**Walk-through glass door for a small boat's windshield**

**Who needs it and why**
- Owners of small open motorboats walk to the bow through the middle of the windshield.
- Under way, that gap must be shut against wind and spray without spoiling the view.

**Product**
- A hinged, framed door of safety glass. It opens outward and folds over the fixed panel beside it.
- Volume: 5,000 a year.

**What it must fit**
- Frame outline: 600 mm wide, 672 mm high. Its glass is in line with the fixed panels.
- Both posts and the sill have a 3 mm thick flange that reaches 12 mm in behind the door. Its front lies 30 mm behind the glass's outer face.
- The hinge post's mounting face is 10.5 mm outside the frame. It takes M4 screws, but only 10 mm or more behind the glass's outer face.
- The fixed panel's front stands 4 mm forward of its glass.
- The boat has a bumper that stops the door at 175°. The windshield leans back, so weight holds the door shut or open.
- A canvas snap with a No. 8 screw stud goes on the outside, mid-width, 15 to 16 mm below the top.

**Targets**
- Clear view: at least 450 mm wide and 520 mm high.
- Mass: 8 kg at most.
- Wind on the shut door: 2.4 kPa, inward or outward.
- A person steadying themselves on the open door: 300 N down at its top free corner.
- Fastened by hand from inside, with at most 30 N. The fastening stays where it is left and survives a 100 N push at the end of its travel.
- Keeps out wind and spray, and holds no standing water.

**Environment**
- Salt spray and strong sun; −20 °C to 70 °C in the parts.

# The design

**What the brief comes to**

- Wind: 2.4 kPa × 0.600 m × 0.672 m = 970 N. Inward, the boat's flanges take it. Outward, two hinges and two latches share it, about 243 N each.
- Hand on the open door: 300 N acts 603 mm from the hinge axis. With 7 kg of door centred 306 mm out, the couple is 300 × 0.603 + 69 × 0.306 = 202 N·m. This load sizes the hinges.
- Heat: aluminium grows more than glass. Over 644 mm and 50 K the difference is 14 × 10⁻⁶ × 644 × 50 = 0.45 mm.

**Design decisions**

1. **Bond the glass to the frame on three sides.** A dry gasket all round would be easier to reglaze, but the corners alone would then resist the hand. That is about 300 N × 0.6 m / 4 = 45 N·m a corner, or 1.9 kN on bottom screws 24 mm apart and 3.6 kN on top screws 12.5 mm apart. A polyurethane bead, 15 wide and 4 thick, makes the pane the brace. If the hinge-side bead alone took the hand's couple, its ends would see 6 × 181,000 / (15 × 630²) = 0.18 MPa. Outward wind on the shut door pulls on the whole bead with 970 N / 27,300 mm² = 0.036 MPa. Marine polyurethanes break at 1 MPa or more. Heat shifts each end of the pane by 0.23 mm, 6 % of the bead's thickness.

2. **Use 4.8 mm tempered glass.** Held only at its edges, a 590 × 644 pane sees about 12 MPa in the wind, against a characteristic strength of 75 MPa for tempered glass with a ceramic border. A 6 mm pane would add 1.1 kg and take the door to about 8.1 kg, over the limit. The pane is bought with a black ceramic border that shades the glue.

3. **Grip the top edge in a header.** A fourth rail behind the glass would leave the top edge bare to hands, and the snap would need a hole through the pane. The header's front wall passes before the glass instead. It is 5.6 mm thick at the snap and gives the stud 4.7 mm of thread. A ribbed EPDM gasket, squeezed from 2.5 to 2 mm on each face, keeps metal off the glass.

4. **Make hollow rails of 6063 aluminium, 49 wide at the ledge and 44 at the back.** The latch base needs this width: it ends 43 mm from the door's edge. The view stays 502 × 586 mm. Most walls are 1.6 mm. The outer wall runs forward as a 3 mm lip, 2 mm clear of the glass. Side rails thicken to 6 mm where hinge and latch screws are tapped, and one section serves both sides.

5. **Join the corners with ears, not mitres.** The header is 33 high and 29 deep, and the rails are 49 by 25, so a mitre would not match. Each side rail is cut back at its ends to a 3 mm ear, which closes the next hollow and takes two countersunk screws into ports.

6. **Put the hinge axis 5 mm in front of the glass.** On the glass line, the folded door's header and the fixed panel's front, each 4 mm proud, would want the same 8 mm. With the axis 1 mm before the header's face, they clear each other by more than 2 mm at 175°.

7. **Use two cast 316 hinges, 380 mm apart.** The couple pulls the upper one with 202 / 0.38 = 532 N. The screws must sit behind the glass, so they are 18 mm from the pin, and the leaf bends across its screw holes: 532 × 18 / 63 mm³ = about 150 MPa, against a yield near 205. At 200 mm apart this would be about 290 MPa. The 5 mm pin sees 532 / (2 × 19.6) = 14 MPa in shear. A PET pad parts the steel leaf from the aluminium rail.

8. **Seal on the back, against the flanges.** The frame ends 25 mm behind the glass face and the flange starts at 30. A hollow D of EPDM sponge, 7 high, is squeezed to fill those 5 mm. Solid sponge would press harder, and the latches would have to overcome that.

9. **Draw the door shut with two quarter-turn levers.** A sliding bolt needs play to enter, and that play would take squeeze off the seal. Here a shallow cone under the lever's nose rides behind the flange and draws the door 2 mm, then rests on a flat. The flange's edge may lie 2 mm either way. Open, the lever clears the flange by 5 mm. A 120 N wave spring supplies friction: 120 × 0.25 × 7.1 mm × 2 faces / 64 mm = about 7 N at the handle's tip. With handles of 54 mm, friction of 0.4 in the latch would take fastening to about 34 N, over the limit. They reach 64 mm from the pivot, which makes that 34 × 54 / 64 = 29 N.

10. **Let water out.** The spacer tape behind the glass is open-celled, so damp air can cure the bead, but water can pass too. Two 8 mm drains just above the bead lead it into the bottom rail. Three 4.5 mm weep holes in each side edge drain the hollows outside the seals. The side rail's own hole starts 2.3 mm above the lowest corner of its hollow, and the land for the latch screws dams off part of that corner, so a little water stays there. Before release that hole must move down and back, and the land must be notched at its lower end.

**Making the pieces**

- **Rails and header:** extruded, sawn, drilled and powder coated; side rails are also milled and tapped. Screw ports and lands come free with the section.
- **Hinge leaves:** investment cast, drilled, tumbled and passivated. A 4 mm plate can't be curled into an 8.5 mm barrel round a 5 mm pin.
- **Hinge pins:** cold headed; the tail is staked in place.
- **Latch levers and bases:** injection moulded in PA6-GF30, with draft and one direction of pull.
- **Gasket and weather strips:** extruded and cut to length.
- **Hinge pads and setting blocks:** die-cut from sheet.
- **Bought:** pane, spacer tape, adhesive, sealant, screws, sleeves, wave springs and washers, with the metal parts in stainless steel.

**Assembly**

1. Pin and stake both hinges on the bench.
2. Swing them open and screw them, on their pads, to the hinge rail.
3. Bed the lower corners in sealant and screw both side rails to the bottom rail in a jig.
4. Stick on six setting blocks and the spacer; lay the bead clear of the drains.
5. Set the pane, push on the gasket, lower the header between the ears and drive its four screws.
6. About a week later, once the bead has cured, fill the gap round the glass with sealant.
7. Stick on the weather strips.
8. Fit each latch: base, sleeve, spring, lever, washer, screw.

**Check against the brief**

| Target | Verdict |
|---|---|
| 600 × 672 frame, post face 10.5 mm outside | Met |
| M4 post screws at least 10 mm behind the glass face | Met: 13 mm |
| Canvas snap | Met: 15.5 mm below the top |
| Fold to 175° | Met |
| View 450 × 520 | Met: 502 × 586, and 457 wide where a latched handle reaches in |
| 8 kg | Met: about 7 kg, of which glass 4.6 |
| Wind 2.4 kPa | Glass and bond met. Latch nose to be tested: estimated 57 MPa |
| 300 N on the open door | Met by calculation: 150 MPa in the upper leaf |
| 30 N to fasten | To be tested: estimated 16 to 23 N, and 29 N if friction reaches 0.4 |
| Fastening stays put | To be tested: about 7 N of holding friction |
| 100 N at the end of travel | Not shown yet: about 30 MPa on the stops, 28 in shear on the base's pegs and 38 at the handle's root, still to be set against the strength of damp PA6-GF30 at 70 °C |
| Wind and spray kept out, water drained | To be tested; standing water missed until the side rails' weep holes are moved and their latch lands notched |
| Salt, sun, −20 to 70 °C | To be tested |
| 5,000 a year | Processes suit it; not costed |

**Weak spots I accept**

- The lever's keys stand 0.5 mm above the base. Damp, heat and scatter together may use up nearly all of that.
- A hard outward gust can tip the lever slightly, until a key lands on the base. The estimated loss of squeeze is 0.25 mm.
- Countersinks leave only 0.55 mm of straight hole in the 3 mm ears.
- The hinge-side strip is wiped as the door shuts, because the axis lies well in front of it. It has a slip coat and can be peeled off and renewed.
- The wind rating is for the shut door only.

**Still open**

- If friction in the latch rises to 0.4, fastening takes an estimated 29 N, only 1 N under the limit. The force is still to be measured on a salted latch that squeezes its strip.
- The side rails' weep holes and latch lands must be changed as in decision 10.
- The latch's stresses under the 100 N push must be set against the strength of damp PA6-GF30 at 70 °C.

design.py (build123d, millimetres) builds the pieces and their assembly, and ends with product, the parts list, where each made piece names the folder of its shop programs. Its other words: bodies: what moves as one, the first standing still; joins: how the copies of a body hold; joints: a tree, each at 0 in the pose drawn; holds_by: the pair that keeps a setting, or hand, or load; stops: copies that meet at the end of a range; order: each copy with the way it comes from, and how far; show: about six seconds of the product at work; stands: false if it is held, hung or bolted down; mounted: what a wall, door or bench holds; set: formed after fitting; part_of: the larger machine; in_place: wound, tied or threaded where it sits; yearly: how many are made in a year; spec: the ratings, loads, sizes and flows of such a product.

FILE: design.py
"""Walk-through door of a boat windshield: tempered glass bonded on an aluminium frame."""

from build123d import *


# Door. x runs across from the middle, y back from the glass's outer face, z up from the bottom edge.
WIDTH, HEIGHT = 600, 672
DEPTH = 25
MARGIN, MARGIN_R = 49, 8  # black margin round the clear opening

# The boat's posts and sill, each with a flange that reaches in behind the door
FLANGE_W, FLANGE_T = 12, 3

# Screws
SCREW_D, SCREW_HEAD_D, SUNK_D, CORNER_SCREW_L = 4.2, 8.4, 9.4, 19  # ISO 7050 ST4.2 in an ISO 15065 countersink
CLEAR_D, PILOT_D = 4.5, 3.3
HINGE_THREAD, HINGE_SCREW_L, HINGE_SUNK_D, HINGE_KEY = 4, 12, 9, 2.5  # ISO 10642 M4
LATCH_THREAD, LATCH_SCREW_L, BUTTON_D, BUTTON_H, LATCH_KEY = 5, 25, 9.5, 2.75, 3  # ISO 7380 M5
PITCHES = {4: 0.7, 5: 0.8}  # metric coarse

# Glazing
LIP, EDGE_GAP = 3, 2  # frame edge, and sealant between it and the glass
GLASS_EDGE = LIP + EDGE_GAP
GLASS_R = 5
GLASS_T, BOND_T, BOND_W, TAPE_W = 4.8, 4, 15, 6
LEDGE = GLASS_T + BOND_T
BLOCK_L, BLOCK_W, BLOCK_R, BLOCK_Y = 25, 7, 0.5, 1.4  # setting blocks, sunk in the sealant
BLOCK_XS, BLOCK_ZS = (-150, 150), (100, 550)

# Rails; their outer wall runs forward as the lip, and their inner wall slopes from the ledge to the narrower back
RAIL_W, BACK_W, WALL, EDGE_R = MARGIN, 44, 1.6, 0.4
INNER_L = WIDTH - 2 * LIP  # between the side rails' ears
LAND_W, LAND_T = 16, 6  # thicker walls for the hinge and latch threads
PORT_D, PORT_RISE, PORT_SLIT = 6.6, 2, 2  # screw ports
BOTTOM_PORTS = [(u, LEDGE + WALL + PORT_RISE) for u in (11, 35)]
DRAIN_D, DRAIN_XS = 8, (-250, 250)  # drain the gap between bead and spacer into the bottom rail
DRAIN_U = GLASS_EDGE + BOND_W + DRAIN_D / 2  # just above the bead

# Header; heights are from its underside
HEAD_H, FACE_H, FLUTE_H, FLUTE_DEEP = 33, 22.5, 5, 2
CROWN_R, STEP_R = 4, 1
ARM_T, CHANNEL_H, GLASS_BITE = 2, 13, 10
HOLLOW_Y = WALL  # the hollow begins behind the ears' front edge, so that they close it
SNAP_Z, SNAP_D, SNAP_SUNK_D = 17.5, 3.2, 5  # takes the No. 8 screw stud of a canvas snap
HEAD_PORTS = [(9, 16), (LEDGE + PORT_RISE, WALL + PORT_RISE)]
HEAD_Z = HEIGHT - HEAD_H

# Header gasket
GASKET_LIP_H, GASKET_LIP_T = 4, 3.5
GASKET_GAP, GASKET_WALL, GASKET_SQUEEZE = 2, 1.4, 0.5
RIB_W, RIB_PITCH, RIBS = 1.2, 3.5, 3
END_SQUEEZE = 0.5  # gasket and bottom strip are cut long, so that each end presses
GASKET_L = INNER_L + 2 * END_SQUEEZE
FACE_Y = -GASKET_GAP - ARM_T
GLASS_TOP = HEAD_Z + GLASS_BITE
BOND_TOP = HEAD_Z - GASKET_LIP_H

# Weather strips, on the back of the frame where the boat's flanges lie
STRIP_W, STRIP_H, STRIP_WALL, STRIP_SQUEEZE = 9, 7, 1.2, 2
STRIP_U = 7  # from the outer edge
SIDE_STRIP_L = HEIGHT - CROWN_R
BOTTOM_STRIP_L = WIDTH - 2 * STRIP_U - STRIP_W + 2 * END_SQUEEZE

# Hinges
HINGE_L, KNUCKLE_L, KNUCKLE_GAP, KNUCKLE_R, BARREL_D = 38, 9.5, 0.3, 0.6, 8.5
HINGE_ZS, PAD_T = (150, 530), 2
HINGE_X, HINGE_Y = WIDTH / 2 + PAD_T + BARREL_D / 2, FACE_Y - 1
LEAF_T, LEAF_R, NOTCH_R = 4, 2, BARREL_D / 2 + 0.5
LEAF_W = DEPTH - HINGE_Y
LEAF_HOLE_Y, LEAF_HOLE_ZS = 18, (-11, 11)  # from the pin: behind the glass of door and side panel alike
DOOR_KNUCKLES = [(-HINGE_L / 2, KNUCKLE_L - HINGE_L / 2), (HINGE_L / 2 - KNUCKLE_L, HINGE_L / 2)]
POST_KNUCKLES = [(DOOR_KNUCKLES[0][1] + KNUCKLE_GAP, DOOR_KNUCKLES[1][0] - KNUCKLE_GAP)]
BORE_D = 5.2
PIN_D = BORE_D - 0.2
PIN_HEAD_D, PIN_HEAD_H, PIN_HEAD_R = 7, 1.3, 0.8
PIN_TAIL_D, PIN_TAIL_H, PIN_TAIL_R = 6.5, 0.7, 0.4
SWING, FREE_SWING = 175, 270  # to the boat's bumper, and off the boat until the leaves' shoulders meet

# Latches; heights are from the rail's back, angles from the latched position
BASE_D, BASE_T, STOP_W, STOP_H = 26, 3, 3.5, 4.5
FLANGE_GAP = 5  # between the boat's flange and the base or the open lever
LATCH_U = FLANGE_W + FLANGE_GAP + BASE_D / 2  # from the outer edge
LATCH_Z = 229
LATCH_ZS = (LATCH_Z, HEIGHT - LATCH_Z)
LATCH_TURN = 90
LATCH_ANGLES = (66, LATCH_TURN)
SLEEVE_D, SLEEVE_L, WASHER_BORE = 10, 16, 5.5  # spacer sleeve for M5
CAP_D, CAP_T = 18, 2  # ISO 7094 M5
WAVE_D, WAVE_BORE, WAVE_H, WAVE_FREE, WAVE_N = 18, 10.5, 3.4, 5.2, 120
PEG_HOLE_D, PEG_H, PEG_AT = LATCH_THREAD - PITCHES[LATCH_THREAD], 3, 9.5
PEG_HOLE_DEEP = PEG_H + 0.5  # blind, so that no water gets into the rail
MOULD_PLAY, DRAFT, BLEND_R = 0.3, 1, 0.8
HUB_D, KEY_L, KEY_W, KEY_R = WAVE_D, 24, 5, 0.5
KEY_GAP = 0.5  # under the keys, with room for the nylon to swell
LEVER_T = 4.5
HANDLE_L, HANDLE_W, TIP_SLANT_L, TIP_R = 72, BASE_D / 2, 22, 3  # the rounded tip reaches 64 from the pivot
CAM_AT, CAM_FLAT_D, CAM_BLEND_R, CAM_GAP = 17, 8, 5, 1  # shallow cone under the nose, off the pivot
DISH_AT, DISH_D, DISH_DEEP = 19.5, 18, 2.5  # cores out the nose
FIN_T, FIN_H, FIN_L, FIN_Y = 2.6, 7, 44, 4
BLADE_Z = SLEEVE_L - LEVER_T
HUB_H, KEY_H = BLADE_Z - BASE_T - WAVE_H, BLADE_Z - BASE_T - KEY_GAP
CAM_H = BLADE_Z - (STRIP_H - STRIP_SQUEEZE + FLANGE_T)

# Holes in a side rail's outer wall, as (y, z); a weep hole drains each of bottom rail, side rail and header
CORNER_HOLES = [(y, u) for u, y in BOTTOM_PORTS] + [(y, HEAD_Z + z) for y, z in HEAD_PORTS]
WEEP_HOLES = [(DEPTH - CLEAR_D, z) for z in (LIP + CLEAR_D / 2, RAIL_W, HEAD_Z + WALL + CLEAR_D / 2)]

FROM_CORNER = (Align.MIN, Align.MIN)
FROM_BASE = (Align.CENTER, Align.MIN)
FROM_BACK = (Align.CENTER, Align.MAX)
STANDING = (Align.CENTER, Align.CENTER, Align.MIN)


def corner(sketch, x, y):
    """The vertex of a sketch that is nearest to a place."""
    return sketch.vertices().sort_by_distance((x, y, 0))[0]


def root(part, z):
    """The edges round a boss or rib that stands on the flat face at a height."""
    return part.faces().filter_by(Plane.XY).filter_by_position(Axis.Z, z - 0.01, z + 0.01)[0].inner_wires()[0].edges()


def add_ports(centres, turn=0):
    """Screw ports, slit on the side away from their wall."""
    with Locations(*centres):
        Circle(PORT_D / 2)
        Circle(PILOT_D / 2, mode=Mode.SUBTRACT)
        with Locations(Rot(Z=turn)):
            Rectangle(PORT_SLIT, PORT_D / 2, align=FROM_BASE, mode=Mode.SUBTRACT)


def rail_section(land=False, ports=()):
    """Hollow rail with a lip, a bonding ledge, and lands or ports for screws; x runs in from the outer edge."""
    with BuildSketch() as void:
        Polygon((0, LEDGE), (RAIL_W, LEDGE), (BACK_W, DEPTH), (0, DEPTH), align=None)
        offset(amount=-WALL, kind=Kind.INTERSECTION)
        Rectangle(LAND_T if land else LIP, DEPTH, align=FROM_CORNER, mode=Mode.SUBTRACT)
        if land:
            with Locations((LATCH_U, DEPTH - WALL)):
                Trapezoid(LAND_W, LAND_T - WALL, 55, align=FROM_BASE, rotation=180, mode=Mode.SUBTRACT)
    with BuildSketch() as section:
        Polygon((0, 0), (LIP, 0), (LIP, LEDGE), (RAIL_W, LEDGE), (BACK_W, DEPTH), (0, DEPTH), align=None)
        add(void.sketch, mode=Mode.SUBTRACT)
        fillet(section.vertices(), EDGE_R)
        if ports:
            add_ports(ports)
    return section.sketch


def header_section():
    """Hollow header with a glazing channel below and a flute along its thick face; x is the door's y."""
    flute_y, roof = FACE_Y + FLUTE_DEEP, CHANNEL_H + ARM_T
    with BuildSketch() as void:
        Polygon((LEDGE, WALL), (DEPTH - WALL, WALL), (DEPTH - WALL, HEAD_H - WALL),
                (HOLLOW_Y, HEAD_H - WALL), (HOLLOW_Y, roof), (LEDGE, roof), align=None)
        fillet(void.vertices().filter_by_position(Axis.Y, 0, roof), EDGE_R)
        fillet(void.vertices().group_by(Axis.Y)[-1], CROWN_R - WALL)
    with BuildSketch() as section:
        with Locations((FACE_Y, 0)):
            Rectangle(DEPTH - FACE_Y, HEAD_H, align=FROM_CORNER)
        with Locations((FACE_Y, FACE_H)):
            Rectangle(FLUTE_DEEP, FLUTE_H, align=FROM_CORNER, mode=Mode.SUBTRACT)
        with Locations((GLASS_T / 2, 0)):
            Rectangle(GLASS_T + 2 * GASKET_GAP, CHANNEL_H, align=FROM_BASE, mode=Mode.SUBTRACT)
        fillet(section.vertices().filter_by_position(Axis.Y, 0, CHANNEL_H), EDGE_R)
        fillet([corner(section, FACE_Y, z) for z in (FACE_H, FACE_H + FLUTE_H)], STEP_R)
        fillet([corner(section, flute_y, z) for z in (FACE_H, FACE_H + FLUTE_H)], EDGE_R)
        fillet(section.vertices().group_by(Axis.Y)[-1], CROWN_R)
        add(void.sketch, mode=Mode.SUBTRACT)
        add_ports(HEAD_PORTS, -45)
    return section.sketch


def gasket_section():
    """Ribbed U with a lip under each arm of the header; its ribs are drawn unsqueezed."""
    wall, tip = GLASS_T / 2 + GASKET_WALL, GLASS_T / 2 + GASKET_GAP + GASKET_SQUEEZE
    with BuildSketch() as section:
        Rectangle(2 * wall, GLASS_BITE + GASKET_WALL, align=FROM_BASE)
        Rectangle(GLASS_T + 2 * GASKET_LIP_T, GASKET_LIP_H, align=FROM_BACK)
        fillet(section.vertices().group_by(Axis.Y)[0], GASKET_LIP_T - 1)
        with Locations((0, (GLASS_BITE + GASKET_WALL) / 2)), GridLocations(0, RIB_PITCH, 1, RIBS):
            SlotOverall(2 * tip, RIB_W)
        with Locations((0, GLASS_BITE)):
            Rectangle(GLASS_T, 2 * CHANNEL_H, align=FROM_BACK, mode=Mode.SUBTRACT)
    return section.sketch


def strip_section():
    """Hollow D of sponge rubber; its self-adhesive base, y = 0, lies on the frame's back."""
    with BuildSketch() as section:
        Rectangle(STRIP_W, STRIP_H, align=FROM_BASE)
        fillet(section.vertices().group_by(Axis.Y)[-1], STRIP_W / 2 - 0.5)
        offset(amount=-STRIP_WALL, mode=Mode.SUBTRACT)
    return section.sketch


def margin_band(outer, inner, outer_r=0, inner_r=0):
    """A U along the sides and the bottom, between two distances from the door's edge."""
    with BuildSketch() as band:
        for inset, radius, mode in ((outer, outer_r, Mode.ADD), (inner, inner_r, Mode.SUBTRACT)):
            with BuildSketch(mode=mode) as field:
                with Locations((0, inset)):
                    Rectangle(WIDTH - 2 * inset, BOND_TOP - inset, align=FROM_BASE)
                if radius:
                    fillet(field.vertices().group_by(Axis.Y)[0], radius)
    return band.sketch


def side_rail():
    """Left-hand rail, coped at each end to an ear that covers the end of the next rail."""
    with BuildPart() as rail:
        extrude(rail_section(land=True), HEIGHT)
        with BuildSketch(Plane.YZ.offset(LIP)):
            Polygon((0, 0), (DEPTH, 0), (DEPTH, BACK_W), (LEDGE, RAIL_W), (0, RAIL_W), align=None)
            with Locations((0, HEAD_Z)):
                Rectangle(DEPTH, HEAD_H, align=FROM_CORNER)
        extrude(amount=RAIL_W, mode=Mode.SUBTRACT)
        with BuildSketch(Plane.YZ), Locations((DEPTH / 2, HEIGHT)):  # the upper ear is rounded like the header's crown
            Rectangle(DEPTH, CROWN_R, align=FROM_BACK)
            RectangleRounded(DEPTH, HEAD_H, CROWN_R, align=FROM_BACK, mode=Mode.SUBTRACT)
        extrude(amount=LIP, mode=Mode.SUBTRACT)
        with Locations(*[Plane((0, y, z), z_dir=(-1, 0, 0)) for y, z in CORNER_HOLES]):
            CounterSinkHole(CLEAR_D / 2, SUNK_D / 2, LIP, 90)
        with Locations(*[Plane((0, y, z), z_dir=(-1, 0, 0)) for y, z in WEEP_HOLES]):
            Hole(CLEAR_D / 2, LAND_T)
    return rail.part


def make_latch_rail():
    with BuildPart() as rail:
        add(side_rail())
        with Locations(*[Plane((LATCH_U, DEPTH, z), x_dir=(1, 0, 0), z_dir=(0, 1, 0)) for z in LATCH_ZS]):
            Hole(LATCH_THREAD / 2, LAND_T)
            with GridLocations(0, 2 * PEG_AT, 1, 2):
                Hole(PEG_HOLE_D / 2, PEG_HOLE_DEEP)
    return rail.part


def make_hinge_rail():
    with BuildPart() as rail:
        add(side_rail())
        with Locations(*[Plane((0, HINGE_Y + LEAF_HOLE_Y, z + dz), z_dir=(-1, 0, 0))
                         for z in HINGE_ZS for dz in LEAF_HOLE_ZS]):
            Hole(HINGE_THREAD / 2, LAND_T)
        mirror(about=Plane.YZ, mode=Mode.REPLACE)
    return rail.part


def make_bottom_rail():
    with BuildPart() as rail:
        extrude(rail_section(ports=BOTTOM_PORTS), INNER_L / 2, both=True)
        with Locations(*[Plane((DRAIN_U, LEDGE, x), z_dir=(0, -1, 0)) for x in DRAIN_XS]):
            Hole(DRAIN_D / 2, WALL)
    return rail.part


def make_header():
    with BuildPart() as header:
        with BuildSketch(Plane.YZ):
            add(header_section())
        extrude(amount=INNER_L / 2, both=True)
        with Locations(Plane((0, FACE_Y, SNAP_Z), z_dir=(0, -1, 0))):
            CounterSinkHole(SNAP_D / 2, SNAP_SUNK_D / 2, HOLLOW_Y - FACE_Y, 90)
    return header.part


def make_header_gasket():
    with BuildPart() as gasket:
        with BuildSketch(Plane.YZ):
            add(gasket_section())
        extrude(amount=GASKET_L / 2, both=True)
    return gasket.part


def make_side_strip():
    with BuildPart() as strip:
        extrude(strip_section(), SIDE_STRIP_L)
    return strip.part


def make_bottom_strip():
    with BuildPart() as strip:
        extrude(strip_section(), BOTTOM_STRIP_L / 2, both=True)
    return strip.part


def pane_outline():
    with BuildSketch() as outline, Locations((0, GLASS_EDGE)):
        RectangleRounded(WIDTH - 2 * GLASS_EDGE, GLASS_TOP - GLASS_EDGE, GLASS_R, align=FROM_BASE)
    return outline.sketch


def make_pane():
    with BuildPart() as pane:
        extrude(pane_outline(), GLASS_T)
    return pane.part


def make_spacer():
    """One length of tape along the ledges' inner edge. It sets the bond's thickness, and lets damp air through to cure the bead."""
    with BuildPart() as spacer:
        extrude(margin_band(MARGIN - TAPE_W, MARGIN, MARGIN_R + TAPE_W, MARGIN_R), BOND_T, dir=(0, 0, 1))
    return spacer.part


def make_setting_block():
    """Sticks to a lip, and keeps the pane's edge off it."""
    with BuildPart() as block:
        with BuildSketch():
            RectangleRounded(BLOCK_L, BLOCK_W, BLOCK_R, align=FROM_BASE)
        extrude(amount=EDGE_GAP)
    return block.part


def block_places():
    """Two on each of the three lips."""
    return [*[Pos(x, BLOCK_Y, LIP) for x in BLOCK_XS],
            *[Pos(s * INNER_L / 2, BLOCK_Y, z) * Rot(Y=-s * 90) for s in (1, -1) for z in BLOCK_ZS]]


def make_adhesive_bead():
    with BuildPart() as bead:
        extrude(margin_band(GLASS_EDGE, GLASS_EDGE + BOND_W, GLASS_R, MARGIN_R), BOND_T, dir=(0, 0, 1))
    return bead.part


def make_edge_sealant():
    """Fills the gap round the pane, and runs on up inside the gasket to plug both its ends."""
    block = make_setting_block()
    with BuildPart() as sealant:
        with BuildSketch(Plane.XZ):
            add(margin_band(LIP, GLASS_EDGE, inner_r=GLASS_R))
        extrude(amount=LEDGE - EDGE_R, dir=(0, 1, 0))
        with BuildSketch(Plane.XZ):
            with Locations((0, BOND_TOP)):
                Rectangle(INNER_L, GLASS_TOP - BOND_TOP, align=FROM_BASE)
            add(pane_outline(), mode=Mode.SUBTRACT)
        extrude(amount=GLASS_T, dir=(0, 1, 0))
        with Locations(*block_places()):
            add(block, mode=Mode.SUBTRACT)
    return sealant.part


def leaf(knuckles):
    """Cast leaf with solid knuckles and countersunk holes; the pin runs along z."""
    radius = BARREL_D / 2
    with BuildPart() as part:
        with BuildSketch(Plane.YZ.offset(-radius)) as plate:
            with Locations((radius, 0)):
                Rectangle(LEAF_W - radius, HINGE_L, align=(Align.MIN, Align.CENTER))
            fillet(plate.vertices().group_by(Axis.X)[-1], LEAF_R)
        extrude(amount=LEAF_T)
        Cylinder(NOTCH_R, HINGE_L, mode=Mode.SUBTRACT)  # clears the other leaf's knuckles
        for low, high in knuckles:
            with BuildSketch(Plane.XZ) as knuckle:
                with Locations((0, low)):
                    Rectangle(radius, high - low, align=FROM_CORNER)
                fillet(knuckle.vertices().group_by(Axis.X)[-1], KNUCKLE_R)
            revolve(axis=Axis.Z)
            with BuildSketch(Plane.XY.offset(low)), Locations((-radius, 0)):  # its neck
                Rectangle(LEAF_T, NOTCH_R, align=FROM_CORNER)
            extrude(amount=high - low)
        Hole(BORE_D / 2)
        with Locations(*[Plane((LEAF_T - radius, LEAF_HOLE_Y, z), z_dir=(1, 0, 0)) for z in LEAF_HOLE_ZS]):
            CounterSinkHole(CLEAR_D / 2, HINGE_SUNK_D / 2, LEAF_T, 90)
    return part.part


def make_door_leaf():
    return leaf(DOOR_KNUCKLES)


def make_post_leaf():
    """Its holes take ISO 10642 M4 screws into the boat's post, which brings its own isolating pad."""
    return leaf(POST_KNUCKLES)


def make_hinge_pin():
    """As set, with its tail staked under the lower knuckle."""
    with BuildPart() as pin:
        Cylinder(PIN_D / 2, HINGE_L)
        with Locations((0, 0, HINGE_L / 2)):
            Cylinder(PIN_HEAD_D / 2, PIN_HEAD_H, align=STANDING)
        fillet(pin.edges().sort_by(Axis.Z)[-1], PIN_HEAD_R)
        with Locations((0, 0, -HINGE_L / 2 - PIN_TAIL_H)):
            Cylinder(PIN_TAIL_D / 2, PIN_TAIL_H, align=STANDING)
        fillet(pin.edges().sort_by(Axis.Z)[0], PIN_TAIL_R)
    return pin.part


def make_hinge_pad():
    """Parts the stainless leaf from the aluminium rail; x is the door's y."""
    with BuildPart() as pad:
        with BuildSketch():
            RectangleRounded(DEPTH, HINGE_L, LEAF_R, align=(Align.MIN, Align.CENTER))
            with Locations(*[(HINGE_Y + LEAF_HOLE_Y, z) for z in LEAF_HOLE_ZS]):
                Circle(CLEAR_D / 2, mode=Mode.SUBTRACT)
        extrude(amount=PAD_T)
    return pad.part


def make_latch_base():
    """Disc on two pegs; the lever's keys swing a quarter turn between its two stops."""
    with BuildPart() as base:
        with BuildSketch():
            Circle(BASE_D / 2)
            Circle((SLEEVE_D + MOULD_PLAY) / 2, mode=Mode.SUBTRACT)
        extrude(amount=BASE_T)
        with BuildSketch(Plane.XY.offset(BASE_T)):
            Circle(BASE_D / 2)
            Circle(BASE_D / 2 - STOP_W, mode=Mode.SUBTRACT)
            with PolarLocations(0, 2), Locations((-KEY_W / 2, -KEY_W / 2)):
                Rectangle(BASE_D, BASE_D, align=FROM_CORNER, mode=Mode.SUBTRACT)
        extrude(amount=STOP_H, taper=DRAFT)
        with BuildSketch(), GridLocations(0, 2 * PEG_AT, 1, 2):
            Circle((PEG_HOLE_D - MOULD_PLAY) / 2)
        extrude(amount=-PEG_H)
    return base.part


def lever_bore():
    """Drafted one way, for a single core pin from below."""
    with BuildPart() as bore:
        with BuildSketch(Plane.XY.offset(LEVER_T)):
            Circle((SLEEVE_D + MOULD_PLAY) / 2)
        extrude(amount=-LEVER_T - HUB_H, taper=-DRAFT / 2)
    return bore.part

def make_latch_lever():
    """Handle along +x, nose along -x; z = 0 is the underside of the blade."""
    with BuildPart() as lever:
        with BuildSketch() as blade:
            Polygon((0, 0), (HANDLE_L, 0), (HANDLE_L - TIP_SLANT_L, HANDLE_W), (0, HANDLE_W), align=None)
            fillet(corner(blade, HANDLE_L, 0), TIP_R)
            fillet(corner(blade, HANDLE_L - TIP_SLANT_L, HANDLE_W), HANDLE_W)
            with Locations((-CAM_AT / 2, 0)):
                SlotCenterToCenter(CAM_AT, BASE_D)
            fillet(corner(blade, BASE_D / 2, 0), TIP_R)
        extrude(amount=LEVER_T, taper=DRAFT)
        fillet(lever.edges().group_by(Axis.Z)[-1], BLEND_R)
        with BuildSketch(Plane.XY.offset(LEVER_T)), Locations((BASE_D / 2, FIN_Y)):  # thumb fin
            SlotOverall(FIN_L, FIN_T, align=(Align.MIN, Align.CENTER))
        extrude(amount=FIN_H, taper=DRAFT)
        fillet(lever.edges().group_by(Axis.Z)[-1], BLEND_R)
        fillet(root(lever, LEVER_T), BLEND_R)
        with BuildSketch(Plane.XZ) as cam:  # the flange's edge rides up the cone, and ends under its flat
            with Locations((-CAM_AT, 0)):
                Polygon((0, 0), (0, -CAM_H), (CAM_FLAT_D / 2, -CAM_H), (BASE_D / 2, 0), align=None)
            fillet(corner(cam, CAM_FLAT_D / 2 - CAM_AT, -CAM_H), CAM_BLEND_R)
        revolve(axis=Axis((-CAM_AT, 0, 0), (0, 0, 1)))
        with BuildSketch():  # the cone stands clear of the base
            Circle(BASE_D / 2 + CAM_GAP)
        extrude(amount=-CAM_H, taper=-DRAFT, mode=Mode.SUBTRACT)
        with BuildSketch() as hub:  # two stop keys run down beside the spring; one is the heel that keeps the lever from tipping
            Circle(HUB_D / 2)
            Rectangle(KEY_L, KEY_W)
            fillet(hub.vertices(), KEY_R)
        extrude(amount=-KEY_H, taper=DRAFT / 2)
        fillet(root(lever, 0), BLEND_R)
        with BuildSketch(Plane.XY.offset(-HUB_H)):
            Circle(WAVE_D / 2 + MOULD_PLAY)
        extrude(amount=HUB_H - KEY_H, taper=-DRAFT, mode=Mode.SUBTRACT)
        with BuildSketch(Plane.XY.offset(LEVER_T)), Locations((-DISH_AT, 0)):
            Circle(DISH_D / 2)
        extrude(amount=-DISH_DEEP, taper=45, mode=Mode.SUBTRACT)
        add(lever_bore(), mode=Mode.SUBTRACT)
    return lever.part


def washer(outside, bore, thickness):
    with BuildPart() as part:
        Cylinder(outside / 2, thickness, align=STANDING)
        Hole(bore / 2)
    return part.part


def add_socket(top, key, depth):
    with BuildSketch(Plane.XY.offset(top), mode=Mode.PRIVATE) as socket:
        RegularPolygon(key / 2, 6, major_radius=False)
    extrude(socket.sketch, -depth, mode=Mode.SUBTRACT)


def make_corner_screw():
    """Countersunk, cross-recessed and pointed; its head is flush with z = 0."""
    with BuildPart() as screw:
        with BuildSketch(Plane.XZ):
            Polygon((0, -CORNER_SCREW_L), (SCREW_D / 10, -CORNER_SCREW_L), (SCREW_D / 2, 0.8 * SCREW_D - CORNER_SCREW_L),
                    (SCREW_D / 2, (SCREW_D - SUNK_D) / 2), (SCREW_HEAD_D / 2, (SCREW_HEAD_D - SUNK_D) / 2),
                    (SCREW_HEAD_D / 2, 0), (0, 0), align=None)
        revolve(axis=Axis.Z)
        for plane in (Plane.XZ, Plane.YZ):
            with BuildSketch(plane):
                Trapezoid(SCREW_D, SCREW_D / 2, 55, align=FROM_BASE, rotation=180)
            extrude(amount=0.5, both=True, mode=Mode.SUBTRACT)
    return screw.part


def make_hinge_screw():
    """Countersunk; its head is flush with z = 0."""
    head_h = (HINGE_SUNK_D - HINGE_THREAD) / 2
    with BuildPart() as screw:
        with BuildSketch(Plane.XZ):
            Polygon((0, -HINGE_SCREW_L), (HINGE_THREAD / 2, -HINGE_SCREW_L), (HINGE_THREAD / 2, -head_h),
                    (HINGE_SUNK_D / 2, 0), (0, 0), align=None)
        revolve(axis=Axis.Z)
        add_socket(0, HINGE_KEY, 0.6 * head_h)
    return screw.part


def make_latch_screw():
    with BuildPart() as screw:
        with BuildSketch(Plane.XZ):
            with BuildLine():
                Polyline((BUTTON_D / 5, BUTTON_H), (0, BUTTON_H), (0, -LATCH_SCREW_L), (LATCH_THREAD / 2, -LATCH_SCREW_L),
                         (LATCH_THREAD / 2, 0), (BUTTON_D / 2, 0), (BUTTON_D / 2, BUTTON_H / 6))
                RadiusArc((BUTTON_D / 5, BUTTON_H), (BUTTON_D / 2, BUTTON_H / 6), BUTTON_D / 2)
            make_face()
        revolve(axis=Axis.Z)
        add_socket(BUTTON_H, LATCH_KEY, 0.6 * BUTTON_H)
    return screw.part


def make_pivot_sleeve():
    """The screw clamps it between cap washer and rail; the lever turns on it."""
    return washer(SLEEVE_D, WASHER_BORE, SLEEVE_L)


def make_wave_spring():
    """Lies under the lever and holds it up against the cap washer, the way the latch's load goes too."""
    return washer(WAVE_D, WAVE_BORE, WAVE_H)


def make_cap_washer():
    return washer(CAP_D, WASHER_BORE, CAP_T)


def on_latch(z, height=0, angle=0):
    """A place on a latch's axis, so high above the rail's back."""
    return Location(Plane((LATCH_U - WIDTH / 2, DEPTH + height, z), x_dir=(1, 0, 0), z_dir=(0, 1, 0))) * Rot(Z=angle)


if __name__ == "__main__":
    side_strip, door_leaf, post_leaf = make_side_strip(), make_door_leaf(), make_post_leaf()
    hinge_pin, hinge_pad, setting_block = make_hinge_pin(), make_hinge_pad(), make_setting_block()
    latch_base, latch_lever = make_latch_base(), make_latch_lever()
    pivot_sleeve, wave_spring, cap_washer = make_pivot_sleeve(), make_wave_spring(), make_cap_washer()
    corner_screw, hinge_screw, latch_screw = make_corner_screw(), make_hinge_screw(), make_latch_screw()
    upright, across = Rot(X=90), Rot(Y=-90)
    barrels = [Pos(HINGE_X, HINGE_Y, z) for z in HINGE_ZS]
    assembly = Compound(children=[
        Pos(WIDTH / 2, 0, 0) * make_hinge_rail(),  # Hinge rail-1
        Pos(-WIDTH / 2, 0, 0) * make_latch_rail(),  # Latch rail-1
        across * make_bottom_rail(),  # Bottom rail-1
        Pos(0, 0, HEAD_Z) * make_header(),  # Header-1
        Pos(0, GLASS_T / 2, HEAD_Z) * make_header_gasket(),  # Header gasket-1
        Pos(0, GLASS_T, 0) * upright * make_pane(),  # Pane-1
        Pos(0, LEDGE, 0) * upright * make_spacer(),  # Spacer-1
        Pos(0, LEDGE, 0) * upright * make_adhesive_bead(),  # Adhesive bead-1
        Pos(0, 0, 0) * make_edge_sealant(),  # Edge sealant-1
        *[place * setting_block for place in block_places()],  # Setting block
        *[Pos(s * (WIDTH / 2 - STRIP_U), DEPTH, 0) * side_strip for s in (1, -1)],  # Side strip
        Pos(0, DEPTH, STRIP_U) * across * make_bottom_strip(),  # Bottom strip-1
        *[Pos(s * WIDTH / 2, y, z) * Rot(Y=s * 90) * corner_screw for s in (1, -1) for y, z in CORNER_HOLES],  # Corner screw
        *[Pos(WIDTH / 2, 0, z) * Location(Plane.YZ) * hinge_pad for z in HINGE_ZS],  # Hinge pad
        *[barrel * door_leaf for barrel in barrels],  # Door leaf
        *[barrel * Rot(Y=180) * post_leaf for barrel in barrels],  # Post leaf
        *[barrel * hinge_pin for barrel in barrels],  # Hinge pin
        *[barrel * Pos(LEAF_T - BARREL_D / 2, LEAF_HOLE_Y, z) * Rot(Y=90) * hinge_screw
          for barrel in barrels for z in LEAF_HOLE_ZS],  # Hinge screw
        *[on_latch(z) * latch_base for z in LATCH_ZS],  # Latch base
        *[on_latch(z, BLADE_Z, angle) * latch_lever for z, angle in zip(LATCH_ZS, LATCH_ANGLES)],  # Latch lever
        *[on_latch(z) * pivot_sleeve for z in LATCH_ZS],  # Pivot sleeve
        *[on_latch(z, BASE_T) * wave_spring for z in LATCH_ZS],  # Wave spring
        *[on_latch(z, SLEEVE_L) * cap_washer for z in LATCH_ZS],  # Cap washer
        *[on_latch(z, SLEEVE_L + CAP_T) * latch_screw for z in LATCH_ZS],  # Latch screw
    ])


def copies(name, first, last):
    return [f"{name}-{n}" for n in range(first, last + 1)]


def put(names, way, travel):
    return {"put": names, "from": way, "travel": travel}


RIGHT, LEFT, BACK, FRONT, ABOVE = [1, 0, 0], [-1, 0, 0], [0, 1, 0], [0, -1, 0], [0, 0, 1]
RAILS = ["Bottom rail-1", "Hinge rail-1", "Latch rail-1"]
LATCHES = list(zip((1, 2), ("lower latch", "upper latch"), LATCH_ZS, LATCH_ANGLES))
EXTRUSION = {"material": "aluminium 6063-T6", "finish": "black paint"}  # polyester powder coat
RUBBER = {"material": "rubber EPDM", "finish": "black rubber"}
SPONGE = {"material": "foam", "finish": "black rubber"}  # soft closed-cell EPDM sponge with a slip coat
STAINLESS = {"material": "stainless steel 316", "finish": "stainless steel"}
NYLON = {"material": "PA6-GF30", "finish": "black plastic"}
POLYURETHANE = {"material": "polyurethane rubber", "finish": "black rubber"}

product = {
    "name": "Boat windshield walk-through door",
    "yearly": 5000,
    "part_of": "boat windshield",
    "stands": False,
    "mounted": copies("Post leaf", 1, 2),
    "pieces": {
        "Hinge rail": {"folder": "hinge_rail", **EXTRUSION},
        "Latch rail": {"folder": "latch_rail", **EXTRUSION},
        "Bottom rail": {"folder": "bottom_rail", **EXTRUSION},
        "Header": {"folder": "header", **EXTRUSION},
        "Header gasket": {"folder": "header_gasket", **RUBBER},
        "Setting block": {"folder": "setting_block", **RUBBER},
        "Side strip": {"folder": "side_strip", **SPONGE},
        "Bottom strip": {"folder": "bottom_strip", **SPONGE},
        "Door leaf": {"folder": "door_leaf", **STAINLESS},
        "Post leaf": {"folder": "post_leaf", **STAINLESS},
        "Hinge pin": {"folder": "hinge_pin", "set": True, **STAINLESS},
        "Hinge pad": {"folder": "hinge_pad", "material": "PET", "finish": "black plastic"},
        "Latch base": {"folder": "latch_base", **NYLON},
        "Latch lever": {"folder": "latch_lever", **NYLON},
        # The pane's black ceramic border is print and is left off; the rails lie behind the same margin
        "Pane": {"bought": f"tempered safety glass {WIDTH - 2 * GLASS_EDGE} x {GLASS_TOP - GLASS_EDGE} x {GLASS_T}, "
                           "ground edges, ceramic border", "material": "glass", "finish": "clear"},
        "Spacer": {"bought": f"open-cell glazing spacer tape {TAPE_W} x {BOND_T}, adhesive on one face",
                   "material": "foam", "finish": "black rubber"},
        "Adhesive bead": {"bought": "marine polyurethane glazing adhesive", **POLYURETHANE},
        "Edge sealant": {"bought": "marine polyurethane sealant", **POLYURETHANE},
        "Corner screw": {"bought": f"countersunk tapping screw ISO 7050 ST{SCREW_D} x {CORNER_SCREW_L} A4", **STAINLESS,
                         "threads": [{"male": True, "d": SCREW_D, "pitch": -1.4,
                                      "from": [0, 0, (SCREW_D - SUNK_D) / 2], "to": [0, 0, -CORNER_SCREW_L]}]},
        # Hinge and latch screws come with a sealing and locking patch on the thread
        "Hinge screw": {"bought": f"ISO10642 M{HINGE_THREAD}x{HINGE_SCREW_L}", **STAINLESS},
        "Latch screw": {"bought": f"ISO7380 M{LATCH_THREAD}x{LATCH_SCREW_L}", **STAINLESS},
        "Pivot sleeve": {"bought": f"spacer sleeve {WASHER_BORE} x {SLEEVE_D} x {SLEEVE_L} A4", **STAINLESS},
        "Wave spring": {"bought": f"wave spring {WAVE_BORE} x {WAVE_D}, free height {WAVE_FREE}, {WAVE_N} N at {WAVE_H}",
                        **STAINLESS},
        "Cap washer": {"bought": "large washer ISO 7094 M5 A4", **STAINLESS},
    },
    "bodies": {
        "posts": copies("Post leaf", 1, 2),
        "door": [*RAILS, "Header-1", "Header gasket-1", "Pane-1", "Spacer-1", "Adhesive bead-1", "Edge sealant-1",
                 "Bottom strip-1", *copies("Setting block", 1, 6), *copies("Corner screw", 1, 8), *copies("Hinge screw", 1, 4),
                 *[copy for name in ("Side strip", "Hinge pad", "Door leaf", "Hinge pin", "Latch base",
                                     "Pivot sleeve", "Wave spring", "Cap washer", "Latch screw") for copy in copies(name, 1, 2)]],
        **{name: [f"Latch lever-{n}"] for n, name, _, _ in LATCHES},
    },
    "joins": [  # spacer, blocks and strips are self-adhesive; the screwed corners are also bedded in a film of sealant
        *[[layer, other, "glue"] for layer in ("Adhesive bead-1", "Edge sealant-1") for other in (*RAILS, "Pane-1")],
        *[["Spacer-1", rail, "glue"] for rail in RAILS],
        *[[f"Setting block-{2 * n + k}", rail, "glue"] for n, rail in enumerate(RAILS) for k in (1, 2)],
        *[[f"Side strip-{n}", other, "glue"] for n in (1, 2) for other in (RAILS[n], "Bottom rail-1", "Header-1", "Bottom strip-1")],
        ["Bottom strip-1", "Bottom rail-1", "glue"],
        *[[f"Hinge pin-{n}", f"Door leaf-{n}", "stake"] for n in (1, 2)],
    ],
    "joints": [
        # This is the loose hinge's range. On the boat the axis leans back, the post's flange ends the swing at 0
        # and a bumper at SWING, and the door's weight holds it on either; neither is a piece of the door
        {"name": "swing", "type": "hinge", "on": "posts", "moves": "door", "at": [HINGE_X, HINGE_Y, HINGE_ZS[0]],
         "axis": ABOVE, "range": [0, FREE_SWING], "holds_by": "hand"},
        *[{"name": name, "type": "hinge", "on": "door", "moves": name, "at": [LATCH_U - WIDTH / 2, DEPTH, z],
           "axis": BACK, "range": [-angle, LATCH_TURN - angle], "holds_by": [f"Wave spring-{n}", f"Latch lever-{n}"]}
          for n, name, z, angle in LATCHES],
    ],
    "stops": [
        {"joint": "swing", "at": FREE_SWING, "between": ["Door leaf-1", "Post leaf-1"]},
        *[{"joint": name, "at": end, "between": [f"Latch lever-{n}", f"Latch base-{n}"]}
          for n, name, _, angle in LATCHES for end in (-angle, LATCH_TURN - angle)],
    ],
    "order": [
        *[{"group": f"hinge {n}", "steps": [  # pinned and staked on the bench
            {"put": [f"Door leaf-{n}"]}, put([f"Post leaf-{n}"], RIGHT, 20), put([f"Hinge pin-{n}"], ABOVE, 50)]} for n in (1, 2)],
        {"put": ["Hinge rail-1"]},
        put(copies("Hinge pad", 1, 2), RIGHT, 20),
        put(["@hinge 1"], RIGHT, 20),
        put(["@hinge 2"], RIGHT, 20),
        put(copies("Hinge screw", 1, 4), RIGHT, 30),  # with the post leaves swung open
        put(["Bottom rail-1"], LEFT, 60),
        put(copies("Corner screw", 1, 2), RIGHT, 30),
        put(["Latch rail-1"], LEFT, 60),
        put(copies("Corner screw", 5, 6), LEFT, 30),
        put(copies("Setting block", 1, 6), FRONT, 30),
        put(["Spacer-1"], FRONT, 30),
        {"put": ["Adhesive bead-1"], "in_place": "poured"},  # laid with a gun
        put(["Pane-1"], FRONT, 30),
        put(["Header gasket-1"], ABOVE, 50),
        put(["Header-1"], ABOVE, 50),
        put(copies("Corner screw", 3, 4), RIGHT, 30),
        put(copies("Corner screw", 7, 8), LEFT, 30),
        {"put": ["Edge sealant-1"], "in_place": "poured"},
        put(copies("Side strip", 1, 2), BACK, 30),
        put(["Bottom strip-1"], BACK, 30),
        *[put(copies(name, 1, 2), BACK, 30)
          for name in ("Latch base", "Pivot sleeve", "Wave spring", "Latch lever", "Cap washer", "Latch screw")],
    ],
    "spec": {
        "size": [HINGE_X + (WIDTH + BARREL_D) / 2, None, HEIGHT],
        "grams": 7000,
        "loads": [
            # Wind of 2.4 kPa on the shut door. The boat's flanges take the pressure,
            # and each hinge and each latch's nose a quarter of the suction
            *[{"on": "Pane-1", "newtons": 970, "way": way} for way in (BACK, FRONT)],
            {"on": "Header-1", "newtons": 300, "way": [0, 0, -1], "at": [-INNER_L / 2, GLASS_T, HEIGHT]},  # a steadying hand
            {"joint": "lower latch", "newtons": 100},
        ],
    },
    "show": [
        {"move": {name: -angle for _, name, _, angle in LATCHES}, "seconds": 0.8},
        {"move": {name: LATCH_TURN - angle for _, name, _, angle in LATCHES}, "seconds": 0.8},
        {"move": {"swing": SWING}, "seconds": 2},
        {"move": {"swing": 0}, "seconds": 2},
        {"move": {name: -angle for _, name, _, angle in LATCHES}, "seconds": 0.8},
    ],
}
